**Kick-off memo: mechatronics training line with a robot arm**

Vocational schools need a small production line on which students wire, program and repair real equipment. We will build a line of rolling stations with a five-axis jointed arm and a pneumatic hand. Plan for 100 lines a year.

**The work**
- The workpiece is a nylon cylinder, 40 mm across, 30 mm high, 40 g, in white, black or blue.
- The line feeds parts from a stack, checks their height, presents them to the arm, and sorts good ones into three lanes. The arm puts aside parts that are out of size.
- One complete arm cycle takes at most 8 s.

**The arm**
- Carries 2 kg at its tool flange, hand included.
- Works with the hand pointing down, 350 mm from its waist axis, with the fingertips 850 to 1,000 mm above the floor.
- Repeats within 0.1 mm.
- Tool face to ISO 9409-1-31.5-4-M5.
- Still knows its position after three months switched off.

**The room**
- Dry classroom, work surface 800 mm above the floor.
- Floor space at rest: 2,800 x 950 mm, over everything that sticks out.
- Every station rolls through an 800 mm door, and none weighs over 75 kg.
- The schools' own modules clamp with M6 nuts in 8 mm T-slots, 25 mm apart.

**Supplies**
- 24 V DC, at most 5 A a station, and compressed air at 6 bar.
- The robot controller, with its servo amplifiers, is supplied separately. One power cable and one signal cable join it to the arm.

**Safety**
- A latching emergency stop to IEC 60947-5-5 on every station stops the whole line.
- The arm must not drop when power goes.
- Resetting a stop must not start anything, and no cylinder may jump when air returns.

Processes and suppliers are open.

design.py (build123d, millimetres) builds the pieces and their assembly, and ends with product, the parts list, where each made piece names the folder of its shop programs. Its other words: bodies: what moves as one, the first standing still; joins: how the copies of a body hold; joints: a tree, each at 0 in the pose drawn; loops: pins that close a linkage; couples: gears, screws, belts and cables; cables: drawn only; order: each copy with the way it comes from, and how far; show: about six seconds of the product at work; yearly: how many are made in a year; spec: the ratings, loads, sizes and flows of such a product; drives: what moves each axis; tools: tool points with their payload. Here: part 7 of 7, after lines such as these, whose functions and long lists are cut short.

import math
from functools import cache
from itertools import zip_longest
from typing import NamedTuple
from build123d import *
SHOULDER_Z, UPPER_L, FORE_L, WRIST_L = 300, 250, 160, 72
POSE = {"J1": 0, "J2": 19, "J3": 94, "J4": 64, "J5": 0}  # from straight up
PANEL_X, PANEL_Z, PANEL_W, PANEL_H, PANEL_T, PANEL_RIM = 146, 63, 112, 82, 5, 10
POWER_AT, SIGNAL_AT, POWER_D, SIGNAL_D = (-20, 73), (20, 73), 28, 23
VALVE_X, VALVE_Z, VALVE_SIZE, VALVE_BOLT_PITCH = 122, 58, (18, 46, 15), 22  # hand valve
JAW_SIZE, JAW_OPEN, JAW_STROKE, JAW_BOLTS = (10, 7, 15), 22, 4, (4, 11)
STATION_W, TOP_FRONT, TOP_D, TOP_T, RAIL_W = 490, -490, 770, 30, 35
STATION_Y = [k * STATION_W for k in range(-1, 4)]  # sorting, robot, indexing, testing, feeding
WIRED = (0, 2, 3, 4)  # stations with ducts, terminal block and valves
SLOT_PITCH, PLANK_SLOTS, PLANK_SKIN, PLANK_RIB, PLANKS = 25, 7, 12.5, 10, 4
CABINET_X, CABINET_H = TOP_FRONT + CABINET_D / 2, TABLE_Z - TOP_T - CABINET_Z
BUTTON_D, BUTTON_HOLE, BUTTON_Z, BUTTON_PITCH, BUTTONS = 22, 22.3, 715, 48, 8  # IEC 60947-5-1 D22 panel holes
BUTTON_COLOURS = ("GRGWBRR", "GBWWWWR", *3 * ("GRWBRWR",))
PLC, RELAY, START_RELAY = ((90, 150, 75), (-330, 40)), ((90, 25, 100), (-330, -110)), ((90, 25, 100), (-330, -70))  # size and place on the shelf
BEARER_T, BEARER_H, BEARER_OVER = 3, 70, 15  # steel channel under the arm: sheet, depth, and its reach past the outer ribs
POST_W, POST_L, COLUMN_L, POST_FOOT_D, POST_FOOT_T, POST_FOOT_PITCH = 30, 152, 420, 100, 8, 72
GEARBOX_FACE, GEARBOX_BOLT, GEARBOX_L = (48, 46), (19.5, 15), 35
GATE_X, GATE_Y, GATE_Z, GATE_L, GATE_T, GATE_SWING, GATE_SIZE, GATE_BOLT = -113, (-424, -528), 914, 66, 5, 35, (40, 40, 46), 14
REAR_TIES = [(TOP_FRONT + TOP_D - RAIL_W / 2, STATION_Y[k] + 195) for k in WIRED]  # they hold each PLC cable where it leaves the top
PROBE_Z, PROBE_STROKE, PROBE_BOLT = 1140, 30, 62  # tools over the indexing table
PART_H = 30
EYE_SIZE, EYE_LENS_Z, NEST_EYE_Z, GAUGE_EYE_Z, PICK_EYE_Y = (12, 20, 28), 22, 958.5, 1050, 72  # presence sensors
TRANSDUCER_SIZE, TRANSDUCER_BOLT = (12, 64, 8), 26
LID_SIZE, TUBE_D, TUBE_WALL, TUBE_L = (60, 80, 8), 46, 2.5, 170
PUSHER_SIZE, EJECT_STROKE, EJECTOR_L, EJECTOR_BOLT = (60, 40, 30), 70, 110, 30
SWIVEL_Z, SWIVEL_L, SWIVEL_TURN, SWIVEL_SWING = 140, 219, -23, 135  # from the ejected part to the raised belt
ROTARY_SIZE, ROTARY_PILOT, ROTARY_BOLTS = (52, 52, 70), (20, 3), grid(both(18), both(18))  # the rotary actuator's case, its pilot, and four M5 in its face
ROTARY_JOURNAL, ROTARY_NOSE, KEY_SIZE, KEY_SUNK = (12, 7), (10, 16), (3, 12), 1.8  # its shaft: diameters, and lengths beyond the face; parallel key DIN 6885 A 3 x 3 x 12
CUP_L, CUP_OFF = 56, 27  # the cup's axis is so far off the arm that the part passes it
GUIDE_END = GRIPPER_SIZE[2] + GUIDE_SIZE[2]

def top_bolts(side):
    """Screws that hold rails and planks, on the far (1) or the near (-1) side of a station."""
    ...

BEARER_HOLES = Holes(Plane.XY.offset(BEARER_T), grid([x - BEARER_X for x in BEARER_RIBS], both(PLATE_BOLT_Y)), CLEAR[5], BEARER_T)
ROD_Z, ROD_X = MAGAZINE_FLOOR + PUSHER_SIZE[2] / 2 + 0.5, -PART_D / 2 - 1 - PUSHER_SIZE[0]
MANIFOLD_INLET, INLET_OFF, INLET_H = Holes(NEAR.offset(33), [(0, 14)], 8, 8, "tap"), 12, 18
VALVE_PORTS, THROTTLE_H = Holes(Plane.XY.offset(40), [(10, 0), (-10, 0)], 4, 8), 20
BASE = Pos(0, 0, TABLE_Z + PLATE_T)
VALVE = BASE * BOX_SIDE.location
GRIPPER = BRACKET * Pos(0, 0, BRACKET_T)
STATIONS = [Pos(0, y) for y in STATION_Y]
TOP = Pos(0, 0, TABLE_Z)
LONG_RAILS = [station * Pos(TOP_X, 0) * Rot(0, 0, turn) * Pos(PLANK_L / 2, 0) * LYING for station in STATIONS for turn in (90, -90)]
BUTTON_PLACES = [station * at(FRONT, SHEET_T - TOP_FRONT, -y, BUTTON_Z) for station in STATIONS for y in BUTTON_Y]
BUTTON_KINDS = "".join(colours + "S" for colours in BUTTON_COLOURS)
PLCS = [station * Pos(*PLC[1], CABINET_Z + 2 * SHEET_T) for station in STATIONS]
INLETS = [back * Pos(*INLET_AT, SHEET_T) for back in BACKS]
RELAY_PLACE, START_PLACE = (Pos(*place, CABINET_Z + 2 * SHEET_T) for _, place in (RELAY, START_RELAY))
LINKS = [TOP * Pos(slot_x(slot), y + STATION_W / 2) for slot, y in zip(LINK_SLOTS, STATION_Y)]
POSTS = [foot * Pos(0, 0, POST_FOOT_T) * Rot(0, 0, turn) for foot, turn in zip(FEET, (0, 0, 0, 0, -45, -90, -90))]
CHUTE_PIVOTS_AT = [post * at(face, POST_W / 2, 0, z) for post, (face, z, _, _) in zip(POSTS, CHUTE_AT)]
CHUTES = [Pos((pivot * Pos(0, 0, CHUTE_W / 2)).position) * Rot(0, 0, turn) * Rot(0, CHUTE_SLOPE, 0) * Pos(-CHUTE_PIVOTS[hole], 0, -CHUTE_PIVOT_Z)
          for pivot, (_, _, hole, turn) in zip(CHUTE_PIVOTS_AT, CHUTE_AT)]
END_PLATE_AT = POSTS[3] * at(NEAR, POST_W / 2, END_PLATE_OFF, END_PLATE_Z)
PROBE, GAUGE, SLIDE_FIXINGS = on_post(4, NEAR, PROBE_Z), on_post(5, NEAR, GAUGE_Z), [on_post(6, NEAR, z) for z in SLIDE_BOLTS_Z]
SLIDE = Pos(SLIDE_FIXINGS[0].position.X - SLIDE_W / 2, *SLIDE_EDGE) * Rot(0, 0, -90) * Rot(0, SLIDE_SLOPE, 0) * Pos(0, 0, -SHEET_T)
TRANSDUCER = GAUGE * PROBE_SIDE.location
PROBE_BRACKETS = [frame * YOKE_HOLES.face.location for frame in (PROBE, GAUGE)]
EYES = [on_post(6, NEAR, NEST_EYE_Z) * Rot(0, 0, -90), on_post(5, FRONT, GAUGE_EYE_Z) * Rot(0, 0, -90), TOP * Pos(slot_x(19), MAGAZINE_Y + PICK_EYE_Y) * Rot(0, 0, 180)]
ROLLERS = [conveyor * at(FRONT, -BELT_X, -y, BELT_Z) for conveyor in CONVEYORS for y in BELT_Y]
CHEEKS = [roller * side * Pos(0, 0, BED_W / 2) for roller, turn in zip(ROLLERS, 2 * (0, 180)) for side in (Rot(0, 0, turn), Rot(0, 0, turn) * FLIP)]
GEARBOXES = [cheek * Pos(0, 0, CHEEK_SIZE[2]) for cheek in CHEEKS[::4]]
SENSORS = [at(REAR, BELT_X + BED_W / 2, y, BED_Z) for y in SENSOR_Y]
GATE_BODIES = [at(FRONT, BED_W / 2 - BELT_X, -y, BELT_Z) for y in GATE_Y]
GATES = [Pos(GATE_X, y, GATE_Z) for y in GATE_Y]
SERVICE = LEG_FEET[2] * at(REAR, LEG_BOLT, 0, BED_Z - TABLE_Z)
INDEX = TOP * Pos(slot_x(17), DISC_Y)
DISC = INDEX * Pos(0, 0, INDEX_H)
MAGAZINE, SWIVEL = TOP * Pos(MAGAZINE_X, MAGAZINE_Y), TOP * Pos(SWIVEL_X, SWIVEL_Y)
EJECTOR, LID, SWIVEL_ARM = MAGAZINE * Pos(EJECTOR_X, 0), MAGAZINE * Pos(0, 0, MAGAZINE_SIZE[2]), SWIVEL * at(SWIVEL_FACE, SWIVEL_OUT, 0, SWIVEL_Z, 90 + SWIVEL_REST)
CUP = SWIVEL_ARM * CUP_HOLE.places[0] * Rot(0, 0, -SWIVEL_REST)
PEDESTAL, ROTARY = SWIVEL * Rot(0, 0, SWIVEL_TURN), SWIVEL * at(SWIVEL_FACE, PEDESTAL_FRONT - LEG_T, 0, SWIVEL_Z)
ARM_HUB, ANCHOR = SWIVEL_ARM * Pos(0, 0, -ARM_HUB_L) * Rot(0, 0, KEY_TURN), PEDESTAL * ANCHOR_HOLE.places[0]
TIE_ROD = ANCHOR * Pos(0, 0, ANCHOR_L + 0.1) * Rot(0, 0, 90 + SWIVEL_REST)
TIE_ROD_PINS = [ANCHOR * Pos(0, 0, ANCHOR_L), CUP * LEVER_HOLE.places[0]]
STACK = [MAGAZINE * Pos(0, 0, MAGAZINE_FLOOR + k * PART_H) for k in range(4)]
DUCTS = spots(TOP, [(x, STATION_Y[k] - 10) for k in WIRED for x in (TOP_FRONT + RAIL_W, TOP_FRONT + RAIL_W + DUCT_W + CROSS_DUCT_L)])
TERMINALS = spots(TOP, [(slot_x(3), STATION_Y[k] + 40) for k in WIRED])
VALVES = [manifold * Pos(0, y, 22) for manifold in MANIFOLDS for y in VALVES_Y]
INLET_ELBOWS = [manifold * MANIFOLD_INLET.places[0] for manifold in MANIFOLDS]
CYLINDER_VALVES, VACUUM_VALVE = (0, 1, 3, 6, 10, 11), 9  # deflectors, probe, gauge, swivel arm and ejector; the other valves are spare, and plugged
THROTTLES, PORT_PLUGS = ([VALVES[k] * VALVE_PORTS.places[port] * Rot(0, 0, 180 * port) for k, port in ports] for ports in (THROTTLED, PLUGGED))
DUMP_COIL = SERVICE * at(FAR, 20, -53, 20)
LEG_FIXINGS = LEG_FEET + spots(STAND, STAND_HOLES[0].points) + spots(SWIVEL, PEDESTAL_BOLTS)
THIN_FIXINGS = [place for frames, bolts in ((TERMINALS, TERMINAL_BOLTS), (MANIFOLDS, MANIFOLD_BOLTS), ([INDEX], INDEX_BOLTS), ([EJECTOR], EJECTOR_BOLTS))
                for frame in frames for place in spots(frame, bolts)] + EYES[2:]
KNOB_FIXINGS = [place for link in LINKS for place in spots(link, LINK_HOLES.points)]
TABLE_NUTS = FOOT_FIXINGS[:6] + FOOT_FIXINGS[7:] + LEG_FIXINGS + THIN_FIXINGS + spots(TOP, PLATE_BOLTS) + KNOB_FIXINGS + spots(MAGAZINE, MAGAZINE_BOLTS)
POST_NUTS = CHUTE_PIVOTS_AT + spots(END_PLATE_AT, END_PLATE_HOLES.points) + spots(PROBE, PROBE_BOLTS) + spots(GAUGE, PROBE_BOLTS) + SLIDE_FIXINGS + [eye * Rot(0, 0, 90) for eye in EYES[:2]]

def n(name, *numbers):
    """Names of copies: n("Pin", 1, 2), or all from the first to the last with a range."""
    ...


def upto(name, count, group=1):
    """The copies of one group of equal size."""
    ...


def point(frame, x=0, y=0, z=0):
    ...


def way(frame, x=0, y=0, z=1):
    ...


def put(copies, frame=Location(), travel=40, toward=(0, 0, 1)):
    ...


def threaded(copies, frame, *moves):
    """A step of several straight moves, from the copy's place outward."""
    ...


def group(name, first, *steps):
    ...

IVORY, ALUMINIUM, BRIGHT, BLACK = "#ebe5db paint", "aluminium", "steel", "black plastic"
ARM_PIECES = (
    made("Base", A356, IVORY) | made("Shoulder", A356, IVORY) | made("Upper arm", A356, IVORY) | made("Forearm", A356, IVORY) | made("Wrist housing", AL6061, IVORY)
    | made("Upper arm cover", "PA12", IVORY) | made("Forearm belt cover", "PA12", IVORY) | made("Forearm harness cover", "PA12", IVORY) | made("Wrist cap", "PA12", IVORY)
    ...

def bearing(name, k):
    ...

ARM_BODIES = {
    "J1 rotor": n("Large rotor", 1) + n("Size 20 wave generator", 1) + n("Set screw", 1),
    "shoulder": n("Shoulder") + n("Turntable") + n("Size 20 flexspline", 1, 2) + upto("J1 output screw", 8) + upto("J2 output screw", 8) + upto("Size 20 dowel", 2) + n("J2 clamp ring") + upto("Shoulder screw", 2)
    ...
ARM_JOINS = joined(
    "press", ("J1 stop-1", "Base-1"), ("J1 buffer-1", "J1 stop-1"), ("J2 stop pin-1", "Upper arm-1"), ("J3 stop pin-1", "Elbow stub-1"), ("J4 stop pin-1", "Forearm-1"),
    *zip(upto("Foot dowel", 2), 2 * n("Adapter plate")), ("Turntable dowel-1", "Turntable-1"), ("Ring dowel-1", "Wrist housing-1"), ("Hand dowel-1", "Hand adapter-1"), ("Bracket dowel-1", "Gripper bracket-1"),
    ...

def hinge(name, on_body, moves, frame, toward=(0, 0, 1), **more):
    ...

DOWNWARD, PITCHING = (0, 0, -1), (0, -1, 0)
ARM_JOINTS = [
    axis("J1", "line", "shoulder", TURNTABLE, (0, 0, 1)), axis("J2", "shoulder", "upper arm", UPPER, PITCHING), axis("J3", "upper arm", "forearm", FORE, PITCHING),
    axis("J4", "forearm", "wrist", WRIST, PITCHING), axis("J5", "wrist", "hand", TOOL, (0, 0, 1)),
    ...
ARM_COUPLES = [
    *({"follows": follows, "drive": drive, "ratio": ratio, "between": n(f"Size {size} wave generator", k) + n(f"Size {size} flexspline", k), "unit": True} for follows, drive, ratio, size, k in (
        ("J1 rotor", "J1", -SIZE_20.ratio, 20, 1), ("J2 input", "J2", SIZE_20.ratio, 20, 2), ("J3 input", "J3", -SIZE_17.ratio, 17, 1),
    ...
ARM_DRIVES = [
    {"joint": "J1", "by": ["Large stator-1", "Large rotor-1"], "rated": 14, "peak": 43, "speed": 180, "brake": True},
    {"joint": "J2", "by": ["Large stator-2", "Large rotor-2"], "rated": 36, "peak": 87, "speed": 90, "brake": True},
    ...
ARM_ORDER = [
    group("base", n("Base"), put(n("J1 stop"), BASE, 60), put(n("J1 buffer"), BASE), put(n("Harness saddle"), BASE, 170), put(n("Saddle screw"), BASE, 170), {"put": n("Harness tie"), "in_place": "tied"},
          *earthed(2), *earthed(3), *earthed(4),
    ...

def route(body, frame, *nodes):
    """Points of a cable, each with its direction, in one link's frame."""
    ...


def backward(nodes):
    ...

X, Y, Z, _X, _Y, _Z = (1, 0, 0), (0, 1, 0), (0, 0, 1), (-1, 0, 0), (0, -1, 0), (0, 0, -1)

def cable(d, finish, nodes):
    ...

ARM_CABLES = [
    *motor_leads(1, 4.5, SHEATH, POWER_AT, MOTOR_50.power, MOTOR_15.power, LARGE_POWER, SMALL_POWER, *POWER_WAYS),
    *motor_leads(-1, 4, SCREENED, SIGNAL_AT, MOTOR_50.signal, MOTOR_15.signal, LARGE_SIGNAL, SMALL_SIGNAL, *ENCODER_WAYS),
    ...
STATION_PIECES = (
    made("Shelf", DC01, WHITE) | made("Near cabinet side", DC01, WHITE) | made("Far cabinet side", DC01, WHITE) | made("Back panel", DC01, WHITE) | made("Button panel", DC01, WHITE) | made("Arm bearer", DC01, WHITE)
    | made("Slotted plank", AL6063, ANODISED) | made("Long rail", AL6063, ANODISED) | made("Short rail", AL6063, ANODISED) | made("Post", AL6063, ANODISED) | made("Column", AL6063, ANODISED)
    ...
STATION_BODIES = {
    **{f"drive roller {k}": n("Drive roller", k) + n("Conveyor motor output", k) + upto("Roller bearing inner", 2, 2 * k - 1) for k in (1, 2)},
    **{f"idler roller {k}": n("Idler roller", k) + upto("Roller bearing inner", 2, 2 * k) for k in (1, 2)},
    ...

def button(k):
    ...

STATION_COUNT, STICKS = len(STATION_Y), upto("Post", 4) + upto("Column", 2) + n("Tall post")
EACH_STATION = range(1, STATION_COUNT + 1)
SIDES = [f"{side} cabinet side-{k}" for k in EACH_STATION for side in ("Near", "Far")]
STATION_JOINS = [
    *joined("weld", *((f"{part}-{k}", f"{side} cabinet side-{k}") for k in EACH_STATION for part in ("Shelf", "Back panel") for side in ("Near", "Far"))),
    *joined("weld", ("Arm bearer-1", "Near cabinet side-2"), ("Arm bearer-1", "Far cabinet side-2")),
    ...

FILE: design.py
STATION_JOINTS = [
    *(hinge(f"conveyor {k}", "line", f"drive roller {k}", roller, DOWNWARD) for k, roller in enumerate(ROLLERS[::2], 1)),
    *(hinge(f"idler {k}", "line", f"idler roller {k}", roller, DOWNWARD) for k, roller in enumerate(ROLLERS[1::2], 1)),
    hinge("index", "line", "disc", DISC), hinge("swivel", "line", "swivel", SWIVEL_ARM, range=[0, SWIVEL_SWING]), hinge("cup", "swivel", "cup", CUP), hinge("tie rod", "line", "tie rod", TIE_ROD),
    {"name": "stack", "type": "slide", "on": "line", "moves": "stack", "at": point(STACK[0]), "axis": [0, 0, 1], "range": [0, TUBE_L + 2 * PART_H], "loose": True},
    {"name": "ejector", "type": "slide", "on": "line", "moves": "ejector", "at": point(MAGAZINE, ROD_X, 0, ROD_Z), "axis": [1, 0, 0], "range": [0, EJECT_STROKE]},
    *(hinge(f"deflector {k}", "line", f"deflector {k}", gate, range=[0, GATE_SWING]) for k, gate in enumerate(GATES, 1)),
    *({"name": name, "type": "slide", "on": "line", "moves": name, "at": point(frame, 0, 0, 18), "axis": [0, 0, -1], "range": [0, PROBE_STROKE]} for name, frame in (("probe", PROBE), ("gauge", GAUGE)))]

STATION_DRIVES = [
    *({"joint": f"conveyor {k}", "by": n("Conveyor gearbox", k) + n("Conveyor motor output", k), "rated": 1, "peak": 2.5, "speed": 360} for k in (1, 2)),
    {"joint": "ejector", "by": ["Ejector cylinder-1", "Ejector rod-1"], "rated": 140, "peak": 155, "speed": 150},
    {"joint": "swivel", "by": ["Swivel drive-1", "Swivel shaft-1"], "rated": 1, "peak": 1, "speed": 180},
    {"joint": "gauge", "by": ["Probe cylinder-2", "Gauge carriage-1"], "rated": 85, "peak": 100, "speed": 100},
    {"joint": "index", "by": ["Index motor-1", "Index output-1"], "rated": 4, "peak": 4, "speed": 90},
    *({"joint": f"deflector {k}", "by": n("Deflector actuator", k) + n("Deflector shaft", k), "rated": 0.4, "peak": 0.4, "speed": 180} for k in (1, 2)),
    {"joint": "probe", "by": ["Probe cylinder-1", "Probe carriage-1"], "rated": 85, "peak": 100, "speed": 100}]

WORLD = Location()


def station(k):
    """Cabinet, top and button panel. The slot nuts slide in before the long rails close the slots."""
    nuts = [f"Table nut-{i}" for i, nut in enumerate(TABLE_NUTS, 1) if abs(nut.position.Y - STATION_Y[k - 1]) < STATION_W / 2]
    controls = [k, STATION_COUNT + 1, STATION_COUNT + 2] if k == 2 else [k]
    sides = [step for i, out in ((2 * k - 1, -1), (2 * k, 1)) for step in (
        group(f"side {i}", [SIDES[i - 1]], threaded(upto("Side clinch nut", 2, i), WORLD, (10, 0, 0), (0, -out * 80, 0))), put([f"@side {i}"], WORLD, 80, (0, out, 0)),
        *[put(n("Arm bearer"), WORLD, 80, Y)] * (k == 2 and out < 0))]
    return group(f"station {k}", n("Shelf", k), *(put(upto("Shelf clinch nut", 2, i), WORLD, 10, _Z) for i in controls), *sides, put(n("Back panel", k), WORLD, 30, X),
                 put(upto("Castor", 4, k), WORLD, 30, _Z), *(threaded(upto("Castor nut", 2, 2 * k - far), WORLD, (0, 0, 30), (0, way_in, 0), (0, 0, CABINET_H)) for far, way_in in ((1, 100), (0, -100))),
                 put(n("Handle", 2 * k - 1), WORLD, 30, _Y), put(n("Handle", 2 * k), WORLD, 30, Y),
                 put(n("Power inlet", k), WORLD, 40, X), put(n("Inlet nut", k), WORLD, TOP_D, _X),
                 put(n("PLC", k) + (n("Safety relay") + n("Start relay")) * (k == 2), WORLD, 700), *(put(upto("Control screw", 2, i), WORLD, 700) for i in controls),
                 *(put([plank]) for plank in upto("Slotted plank", PLANKS, k)), put(nuts, WORLD, STATION_W, Y), put(upto("Short rail", 2, k)), put(upto("Long rail", 2, k)),
                 *(threaded(upto("Top screw", len(top_bolts(1)), 2 * k - far), WORLD, (0, 0, -BEARER_H - 15), (0, way_in, 0), (-TOP_D - 20, 0, 0)) for far, way_in in ((1, -100), (0, 100))),
                 *[threaded(upto("Bearer screw", len(BEARER_HOLES.points)), WORLD, (0, 0, -BEARER_H - 15), (-TOP_D, 0, 0))] * (k == 2),
                 *[put(n("Rail nut"), WORLD, TOP_D / 2, X)] * (k == 1),
                 *(put(n(f"{hand} rail cap", i), LONG_RAILS[i - 1], 15, toward) for i in (2 * k - 1, 2 * k) for hand, toward in (("Left", _Z), ("Right", Z))),
                 group(f"buttons {k}", n("Button panel", k), *(put(button(i), WORLD, 60, _X) for i in range(BUTTONS * (k - 1), BUTTONS * k)), put(upto("Button nut", BUTTONS, k), WORLD, 60, X)),
                 put([f"@buttons {k}"], WORLD, 60, _X), put(upto("Button panel screw", 4, k), WORLD, 20, _X))


def post(k):
    stick, nuts = [STICKS[k - 1]], [f"Post nut-{i}" for i, nut in enumerate(POST_NUTS, 1) if math.dist(point(nut)[:2], point(POSTS[k - 1])[:2]) < POST_W]
    return [group(f"post {k}", n("Post foot", k), put(stick), put(n("Post screw", k), WORLD, 25, _Z), put(nuts, WORLD, COLUMN_L), put(n("Post cap", k))),
            put([f"@post {k}"], WORLD, 200), put(upto("Post foot screw", 2, k), WORLD, 200)]


def cheek(k):
    """The third cheek shares its screws with the end guide."""
    place, fixing = CHEEKS[k - 1], (n("End guide"), upto("Guide screw", 2)) if k == 3 else (upto("Cheek screw", 2, k - (k > 3)),)
    return [group(f"cheek {k}", n("Roller cheek", k), put(bearing("Roller bearing", k), place, 15)), put([f"@cheek {k}"], place), *(put(copies, place, 60) for copies in fixing)]


def conveyor(k, *more):
    """The belt goes on from the motor's side, before that side's cheeks."""
    gearbox, first = GEARBOXES[k - 1], 4 * k - 3
    return group(f"conveyor {k}", n("Conveyor bed", k), *cheek(first + 1), *cheek(first + 3), put(n("Drive roller", k) + n("Idler roller", k), gearbox, 60), put(n("Conveyor belt", k), gearbox, 80),
                 *cheek(first), *cheek(first + 2), put(n("Conveyor gearbox", k) + n("Conveyor motor", k) + n("Conveyor motor output", k), gearbox), put(upto("Gearbox screw", 2, k), gearbox, 110), *more)


def probe(k, frame, carriage, *tips):
    """The cylinder goes on its column first, and the tool under its yoke after."""
    bracket = PROBE_BRACKETS[k - 1]
    return [put(n("Probe cylinder", k) + n(carriage), frame), threaded(upto("Slot screw", 2, k + 3), frame, (0, 0, 15), (80, 0, 0), (0, 0, -100)),
            group(f"probe tool {k}", n("Probe body", k), put(n("Probe bracket", k), bracket), put(upto("Probe screw", 2, k), bracket), *(put(n(tip), bracket) for tip in tips)),
            put([f"@probe tool {k}"], frame), put(upto("Yoke screw", 2, k), bracket, 15)]


def valves(k):
    return n("Manifold", k) + upto("Station valve", 3, k) + upto("Valve coil", 3, k) + upto("Silencer", 2, k)


STATION_ORDER = [
    station(2), {"put": ["@station 2"]}, station(1), put(["@station 1"], WORLD, 100, _Y), *(step for k in EACH_STATION[2:] for step in (station(k), put([f"@station {k}"], WORLD, 100, Y))),
    put(upto("Station link", len(LINKS))), put(upto("Knob", len(KNOB_FIXINGS))), put(n("Adapter plate")), put(upto("Adapter screw", 4)),
    put(upto("Leg", 3) + n("Stand") + n("Swivel pedestal")), put(upto("Leg foot screw", len(LEG_FIXINGS)), WORLD, 20),
    *(put(unit) for k in range(1, len(WIRED) + 1) for unit in (n("Terminal block", k) + n("Terminal plug", k), valves(k))), put(upto("Flow control", len(THROTTLES)) + upto("Port plug", len(PORT_PLUGS))),
    put(n("Magazine base")), put(upto("Magazine stop pin", 2)), put(n("Presence sensor", 3)), group("ejector", n("Ejector cylinder") + n("Ejector rod"), put(n("Pusher"), WORLD, 20, X)), put(["@ejector"], WORLD, 60),
    group("magazine", n("Magazine lid"), put(n("Magazine tube"))), put(["@magazine"]), put(upto("Magazine screw", 2), WORLD, 220),
    put(n("Swivel drive") + n("Swivel shaft"), ROTARY, 30, DOWNWARD), put(upto("Swivel drive screw", 4), ROTARY),
    group("swivel arm", n("Swivel hub"), put(upto("Hub dowel", 2), CUP), put(n("Swivel arm"), CUP), put(upto("Swivel screw", 2), CUP), put(n("Counterweight"), CUP, 40, DOWNWARD), put(upto("Counterweight screw", 2), CUP),
          put(n("Cup spacer"), CUP), put(n("Cup holder"), CUP), put(n("Cup pivot"), CUP, 50), put(n("Suction cup"), CUP, 20, _X)),
    threaded(["@swivel arm"], CUP, (0, 0, ROTARY_NOSE[1] + 1), (150, 0, 0)), put(n("Hub set screw"), ARM_HUB, 30, X),
    put(n("Tie rod anchor"), ANCHOR), threaded(n("Tie rod"), TIE_ROD, (0, 60, 0), (0, 0, 10), (300, 0, 0)), *(put(n("Tie rod screw", k), pin, 15) for k, pin in enumerate(TIE_ROD_PINS, 1)),
    put(n("Index motor") + n("Index output")), put(upto("Module screw", len(THIN_FIXINGS)), WORLD, 20), put(upto("Inlet elbow", len(WIRED)), WORLD, 10, _Y),
    put(upto("Duct", len(DUCTS))), put(n("Cross duct")), put(upto("Tie base", 12)),
    *(step for k in range(1, len(POSTS) + 1) for step in post(k)),
    group("disc", n("Index disc"), put(upto("Nest", 4)), put(upto("Nest screw", 8), WORLD, 25, _Z), put(upto("Backstop pin", 8)), put(upto("Nest pad", 4))),
    put(["@disc"]), put(n("Hub plate")), put(upto("Disc screw", 3)),
    conveyor(1, *(put(n("Deflector actuator", k) + n("Deflector shaft", k), WORLD, 40, _X) for k in (1, 2)), put(upto("Actuator screw", 4), WORLD, 60, _X),
             put(upto("Part sensor", 2), WORLD, 20, X), put(upto("Sensor screw", 2), WORLD, 40, X),
             put(upto("Deflector", 2)), put(upto("Deflector washer", 2)), put(upto("Deflector screw", 2))),
    put(["@conveyor 1"], WORLD, 150), put(upto("Leg screw", 4), WORLD, 20, _X), conveyor(2), put(["@conveyor 2"], WORLD, 250), put(upto("Stand screw", 2), WORLD, 20, X),
    put(n("Service unit") + upto("Bowl", 2) + n("Gauge face") + n("Shut-off knob") + n("Dump valve coil"), SERVICE), put(n("Leg screw", 5, 6), WORLD, 20, X),
    *(step for k, pivot in enumerate(CHUTE_PIVOTS_AT, 1) for step in (put(n("Chute", k), WORLD, 160), threaded(n("Slot screw", k), pivot, (0, 0, 15), (0, 80, 0)))),
    put(n("End plate"), END_PLATE_AT), put(n("Slot screw", 5, 6), END_PLATE_AT),
    *probe(1, PROBE, "Probe carriage", "Probe pin"), *probe(2, GAUGE, "Gauge carriage", "Gauge pin", "Gauge tip"),
    put(n("Gauge transducer"), TRANSDUCER), put(upto("Transducer screw", 2), TRANSDUCER),
    *(step for k, eye in enumerate(EYES[:2], 1) for step in (put(n("Presence sensor", k), eye), put(n("Slot screw", 12 + k), eye))),
    put(n("Slide"), SLIDE, 100), put(n("Slot screw", 11, 12), SLIDE_FIXINGS[0], 60),
    put(n("White workpiece"), CHUTES[1], 80), put(n("Blue workpiece"), CHUTES[1], 80), *(put(n("Black workpiece", k), CHUTES[1], 80) for k in (4, 5, 6)),
    *(put([part], WORLD, TUBE_L + 2 * PART_H) for part in STATION_BODIES["stack"])]


def on_top(*nodes):
    return route("line", TOP, *nodes)


def to_plc(k, y):
    """From a terminal block's plug over the rear edge and down to the station's PLC."""
    return (route("line", TERMINALS[WIRED.index(k)], ((19, 0, 58), Z)) + on_top(((-300, y, 70), (1, 0, -0.2)), ((-240, y, 50), (1, 0, -0.5)), ((-170, y, 6), X), ((262, y, 8), X), ((312, y, -45), _Z), ((180, y, -95), _X))
            + on_plc(k, 20, -50))


def on_plc(k, x, y):
    return route("line", PLCS[k], ((x, y, PLC[0][2]), _Z))


def on_relay(x, y=0):
    return route("line", RELAY_PLACE, ((x, y, RELAY[0][2]), _Z))


def on_start_relay(x, y=0):
    return route("line", START_PLACE, ((x, y, START_RELAY[0][2]), _Z))


def behind(k):
    return route("line", BUTTON_PLACES[k], ((5.5, 0, -44) if BUTTON_KINDS[k] == "S" else (0, 0, -40), _Z))


def across_the_front(k, end, z=400):
    """Out of a station's open front, round the cabinet sides and into its neighbour on the robot's side."""
    side = 1 if k else -1
    return route("line", STATIONS[k], ((TOP_FRONT + 90, -side * 110, z + 60), (-1, -side, -0.5)), ((TOP_FRONT - 6, -side * 180, z), (-0.5, -side, -0.4)),
                 ((TOP_FRONT - 6, -side * 310, z - 50), (0.5, -side, -0.3))) + end


def stop_button(k):
    return behind(BUTTONS * (k + 1) - 1)


def from_service_unit(port, *nodes):
    """From one of the outlets behind the shut-off valve, and on along the top."""
    return route("line", SERVICE, ((47 + 12 * (port % 2), 8 - 12 * (port // 2), 9), _Z)) + on_top(*nodes)


def into_manifold(k):
    return route("line", INLET_ELBOWS[k], ((0, INLET_H, INLET_OFF), _Y))


def valve_port(valve, port):
    return route("line", VALVES[valve] * VALVE_PORTS.places[port], ((0, 0, THROTTLE_H * (valve in CYLINDER_VALVES)), Z))


def out_of_valve(valve, port, *nodes):
    """From one of a valve's two ports over the duct, and on along the top."""
    return valve_port(valve, port) + route("line", VALVES[valve], ((52, 10 + 6 * port, 80 + 5 * port), X)) + on_top(*nodes)


def sensor_lead(start, k, terminal, *nodes):
    """Along the top and over the duct to a station's terminal block."""
    return cable(3, "yellow rubber", start + on_top(*nodes) + route("line", TERMINALS[k], ((-1, terminal, 36), _Z)))


def out_of_eye(k):
    return route("line", EYES[k], ((0, 18, EYE_SIZE[2]), Z))


RESET_BUTTON, START_BUTTON = (BUTTONS + BUTTON_COLOURS[1].index(colour) for colour in "BG")
BLUE, UNDER_BEARER = "#35a8f0 plastic", -TOP_T - BEARER_H - 15
# Rails and their loads:
# - Servo power, three phases up to 200 V and 3 A peak an axis, and 24 V 0.3 A a brake, come from the robot controller (230 V, 0.7 kVA, left out) through the power socket.
#   Each motor has a power cable (phases, earth, brake) from the power socket, and a screened encoder cable (5 V, 0.4 A in all, data and backup) from the signal socket.
# - The earth core goes to a screw of its own in the base. From two more screws, with one wire in each lug, wires bond the connector panel and the turntable, which carries the shoulder on bare metal;
#   upper arm, forearm and wrist are bonded through the motors that are screwed to their bare faces.
# - 3.6 V, under 1 mA, from the five cells of the battery board, each behind a diode and all behind a 50 mA fuse, keeps the encoders' count.
# - The hand socket offers 24 V 0.1 A and two inputs, which this hand leaves free; the controller's hand output switches the hand valve, 24 V 1 W,
#   through the signal socket. Of its 26 poles the encoders' data take 10, their shared 5 V supply 2, their backup 2, the hand socket 4 and the hand valve 2.
# - Each station takes 24 V 4.5 A from the room's bench supply through its fused inlet. Its PLC reads the buttons and, through the terminal block, the part and presence sensors
#   and the gauge's transducer, and switches valve coils (2 W each), conveyor or index motor.
#   The leads of the cylinders' end sensors run beside their air tubes and are not drawn
# - The five latching stop switches lie in series on both channels of the safety relay. Its contacts open the controller's stop input by a lead of their own (servo power off,
#   brakes shut), and the coil of the start relay, which holds itself by one of its contacts and so stays off. The start relay's other contacts feed the dump valve's coil (without
#   it the supply is shut off and all air vented) and the enable line, which runs with the handshake from PLC to PLC and feeds the outputs for the motors and the vacuum valve.
# - The robot station's blue button only resets the safety relay, and only while the start relay's NC contact is shut; it brings back neither air nor motion. Its green button then
#   pulls the start relay in. The soft-start needle lets in 0.8 l of free air a minute, so that a cylinder caught in mid stroke creeps to the end that its valve still selects;
#   the valve opens fully at 2.5 bar, and the PLCs switch no valve until all end sensors have reported.
# - Air from the room's hose enters the service unit, and runs at 5 bar from its shut-off, soft-start and dump valves to the manifolds and the hand valve. From there it goes to the gripper
#   and the vacuum ejector, and through flow controls, which set their speeds, to deflectors, probes, ejector and swivel arm. Spare ports are plugged.
STATION_CABLES = [
    cable(6, BLUE, from_service_unit(1, ((260, -460, 60), (0.2, -1, -0.8)), ((266, -560, 6), _Y), ((220, -664, 7), (-0.6, -1, 0)), ((178, -706, 7), _X), ((76, -706, 7), _X),
                                                                     ((-17, -709, 20), _X), ((-82, -706, 7), _X), ((-210, -728, 45), (-1, 0, 0.5)), ((-300, -705, 78), (-1, 0.3, 0))) + into_manifold(0)),
    cable(6, BLUE, from_service_unit(0, ((240, -370, 88), (0, 1, -0.2)), ((225, -200, 22), (0.1, 1, -0.25)), ((215, 90, 6), Y), ((150, 160, 6), (-1, 0.6, 0)), ((0, 235, 8), _X), ((-200, 240, 12), (-1, 0, 0.2)), ((-290, 260, 70), (-1, 0.4, 0.2)))
          + into_manifold(1)),
    *(cable(6, BLUE, from_service_unit(3 + side, ((248 + 4 * side, -370, 70 - 6 * side), (0, 1, -0.2)), ((240 + 4 * side, -190, 20), (0.1, 1, -0.3)), ((250 + 4 * side, 90, 6), Y), ((250 + 4 * side, y - 210, 6), Y),
                                                                                   ((200, y - 165, 6), (-1, -0.1, 0)), ((-120, y - 246, 6), _X), ((-285, y - 232, 70), (-1, 0.4, 0.2))) + into_manifold(k))
      for k, side, y in ((2, -1, STATION_Y[3]), (3, 1, STATION_Y[4]))),
    *(cable(4, BLUE, out_of_valve(6, k, ((-170, 830 + 6 * k, 14), (1, 0.2, -0.1)), ((0, 900, 10 + 5 * k), (0.3, 1, 0)), ((-10 - 6 * k, 1030, 150), Z)) + route("line", GAUGE, ((20, 30 - 60 * k, 18), _X))) for k in (0, 1)),
    *(cable(4, BLUE, out_of_valve(11, k, ((-210 + 8 * k, 1395, 40), (0.3, 1, -0.3))) + route("line", EJECTOR, ((50 * k - 15, -16, ROD_Z), Y))) for k in (0, 1)),
    *(cable(4, BLACK, out_of_valve(10, k) + route("line", ROTARY, ((14 * k - 7, 0, -ROTARY_SIZE[2]), Z))) for k in (0, 1)),
    cable(4, BLUE, out_of_valve(VACUUM_VALVE, 0, ((-200, 1255, 70), (1, -0.3, -0.4)), ((-115, 1224, 25), X), ((-30, 1225, 110), (1, 0.2, 0.2))) + route("swivel", SWIVEL_ARM, ((0, -60, CUP_OFF + 35), _Y)) + route("cup", CUP, ((-25, 0, CUP_OFF + 5), _Z))),
    cable(4, BLACK, route("line", GEARBOXES[1], ((21, 0, GEARBOX_L + 14), X)) + on_top(((-20, 790, 60), (-0.2, 1, -0.6)), ((-40, 1000, 10), (-1, 0.6, 0)), ((-255, 1000, 46), (-1, 0, 0.1)))
          + route("line", TERMINALS[2], ((-1, -58.5, 36), _Z))),
    cable(4, BLUE, from_service_unit(3, ((264, -375, 84), Y), ((190, -170, 70), (-0.2, 1, -0.2))) + route("line", VALVE, ((VALVE_SIZE[0] / 2 + 10, -6, 8), _X))),
    *(cable(4, BLUE if k % 2 else BLACK, valve_port(k // 2, k % 2)
            + on_top(((-290, -672 + 5 * k, 100 + 2 * k), X), ((-190 - 5 * k, -610, 12), (0.2, 1, -0.1)), ((-185 - 5 * k, GATE_Y[k // 2] - 50, 14), Y))
            + route("line", GATE_BODIES[k // 2], ((0, 14 - 22 * (k % 2), GATE_SIZE[1]), _Z))) for k in range(4)),
    *(cable(4, BLUE, valve_port(3, k) + on_top(((-290, 325 + 6 * k, 102 + 5 * k), X), ((-150, 345 + 6 * k, 14), (1, 0, -0.1)), ((110, 420, 10 + 5 * k), (0.6, 1, 0)),
                                                                                ((200 + 5 * k, 540, 150), Z)) + route("line", PROBE, ((20, 30 - 60 * k, 18), _X))) for k in (0, 1)),
    cable(4, BLACK, route("line", GEARBOXES[0], ((21, 0, GEARBOX_L + 14), X)) + on_top(((-175, -340, 20), (-0.3, -1, -0.4)), ((-255, -400, 44), _X)) + route("line", TERMINALS[0], ((-1, 58.5, 36), _Z))),
    cable(4, BLACK, route("line", INDEX, ((-33, 0, 20), _X)) + on_top(((-255, 500, 46), (-1, 0.2, 0.1))) + route("line", TERMINALS[1], ((-1, -58.5, 36), _Z))),
    *(cable(3, "yellow rubber", route("line", valve, ((-75, 0, 26), Z)) + route("line", TERMINALS[k // 3], ((-15, (13 * (k % 3) - 71.5), 36), _Z)))
      for k, valve in enumerate(VALVES)),
    *(cable(8, BLACK, to_plc(k, y)) for k, (_, y) in zip(WIRED, REAR_TIES)),
    *(cable(3, BLACK, behind(BUTTONS * k + i) + on_plc(k, -20, 60 - 15 * i)) for k in range(STATION_COUNT) for i in range(BUTTONS - 1) if BUTTONS * k + i not in (RESET_BUTTON, START_BUTTON)),
    cable(3, BLACK, behind(RESET_BUTTON) + on_relay(0)), cable(3, BLACK, behind(START_BUTTON) + on_start_relay(-20)),
    cable(4, BLACK, backward(on_relay(10, -7)) + route("line", START_PLACE, ((10, -27, START_RELAY[0][2] + 20), Y)) + on_start_relay(10, -7)),
    cable(4, BLACK, backward(on_start_relay(0, 7)) + route("line", START_PLACE, ((0, 38, START_RELAY[0][2] + 25), Y)) + on_plc(1, 0, -40)),
    *(cable(5, "red rubber", route("line", inlet, ((0, 0, -30), _Z)) + on_plc(k, 20, 50)) for k, inlet in enumerate(INLETS)),
    cable(5, BLACK, stop_button(1) + on_relay(-20)), *(cable(5, BLACK, stop_button(k) + across_the_front(k, on_relay(10 * k - 10))) for k in (0, 2)),
    *(cable(5, BLACK, stop_button(k) + across_the_front(k, backward(stop_button(k - 1)))) for k in (3, 4)),
    *(cable(6, BLACK, backward(on_plc(k, 0, -60)) + across_the_front(k, on_plc(k - 1 if k else 1, 0, 60 if k else -60), 300)) for k in WIRED),
    *(sensor_lead(route("line", sensor, ((0, 22, 18), _Y)), 0, 45.5 - 13 * k, ((-90, y, 30), (-1, 0, -0.2)), ((-255, y - 30, 44), _X)) for k, (sensor, y) in enumerate(zip(SENSORS, (-345, -398)))),
    sensor_lead(out_of_eye(0), 1, 45.5, ((-190, 606, 110), (-1, 0, -1)), ((-265, 590, 56), _X)),
    sensor_lead(out_of_eye(1), 2, 45.5, ((-30, 1172, 190), _Z), ((-90, 1170, 20), (-1, -0.1, -0.2)), ((-255, 1100, 48), (-1, -0.3, 0.1))),
    sensor_lead(route("line", TRANSDUCER, ((0, TRANSDUCER_SIZE[1] / 2, 4), Y)), 2, 32.5, ((-45, 1150, 400), (0.2, 1, -0.4)), ((-20, 1182, 190), _Z), ((-90, 1178, 20), (-1, -0.1, -0.2)), ((-255, 1090, 48), (-1, -0.3, 0.1))),
    sensor_lead(out_of_eye(2), 3, 45.5, ((-10, 1530, 45), (-1, 0.2, -0.3)), ((-130, 1550, 8), _X), ((-255, 1560, 48), (-1, 0, 0.1))),
    cable(5, "red rubber", backward(on_plc(1, 20, -50)) + on_relay(22)),
    cable(5, BLACK, backward(on_relay(-10, 7)) + on_top(((180, 40, UNDER_BEARER), X), ((312, 40, -45), Z), ((285, 10, 60), (-1, -0.1, 0.6))) + route("line", BASE, ((PANEL_X + PANEL_T + 5, *SIGNAL_AT), _X))),
    cable(4, BLACK, backward(on_start_relay(22)) + on_top(((180, -150, UNDER_BEARER), X), ((312, -170, -45), Z), ((290, -240, 120), (-0.3, -1, 0.7))) + route("line", DUMP_COIL, ((0, 0, 30), _Z))),
    cable(7, BLACK, backward(on_plc(1, 20, 0)) + on_top(((180, 60, UNDER_BEARER), X), ((312, 60, -45), Z), ((285, 30, 60), (-1, -0.3, 0.6))) + route("line", BASE, ((PANEL_X + PANEL_T + 5, *SIGNAL_AT), _X)))]


def reach(radius, height, waist, roll=0):
    """Joint values that put the wrist centre there, from the shoulder, with the hand straight down."""
    elbow = math.acos((radius ** 2 + height ** 2 - UPPER_L ** 2 - FORE_L ** 2) / (2 * UPPER_L * FORE_L))
    shoulder = math.atan2(radius, height) - math.atan2(FORE_L * math.sin(elbow), UPPER_L + FORE_L * math.cos(elbow))
    angles = {"J1": waist, "J2": math.degrees(shoulder), "J3": math.degrees(elbow), "J4": 180 - math.degrees(shoulder + elbow), "J5": roll}
    return {name: round(angle - POSE[name], 1) for name, angle in angles.items()}

product = {
    "name": "Five-axis arm on a mechatronics training line",
    "yearly": 100,
    "pieces": ARM_PIECES | STATION_PIECES,
    "bodies": {"line": []} | ARM_BODIES | STATION_BODIES,
    "joins": ARM_JOINS + STATION_JOINS,
    "joints": ARM_JOINTS + STATION_JOINTS,
    "loops": [{"between": ["tie rod", "cup"], "at": point(TIE_ROD_PINS[1]), "axis": way(CUP)}],
    "couples": ARM_COUPLES + [{"follows": f"idler {k}", "drive": f"conveyor {k}", "between": n("Drive roller", k) + n("Idler roller", k), "belt": f"Conveyor belt-{k}"} for k in (1, 2)],
    "drives": ARM_DRIVES + STATION_DRIVES,
    # 2 kg is the arm's rating at its flange, hand included; the gripper itself holds parts of 40 g
    "tools": [{"on": "Gripper body-1", "at": point(GRIPPER, z=GUIDE_END + 30), "payload_kg": 2}],
    "cables": ARM_CABLES + STATION_CABLES,
    "order": STATION_ORDER + ARM_ORDER,
    "show": [{"move": reach(367, 90, -73, -73) | {"index": -90}, "seconds": 1.2}, {"move": reach(367, 29, -73, -73) | {"probe": PROBE_STROKE}, "seconds": 0.6},
             {"move": {"grip": JAW_STROKE}, "seconds": 0.3}, {"move": reach(300, 150, -73, -73) | {"probe": 0}, "seconds": 0.6},
             {"move": reach(300, 110, 75, 165) | {"swivel": SWIVEL_SWING}, "seconds": 1.4}, {"move": reach(300, -12, 75, 165) | {"gauge": PROBE_STROKE}, "seconds": 0.6},
             {"move": {"grip": 0, "gauge": 0}, "seconds": 0.3},
             {"move": dict.fromkeys(POSE, 0) | {"conveyor 1": 450, "deflector 1": GATE_SWING, "conveyor 2": -450, "swivel": 0}, "seconds": 1.4}],
    "spec": {"grams": 242800},
}
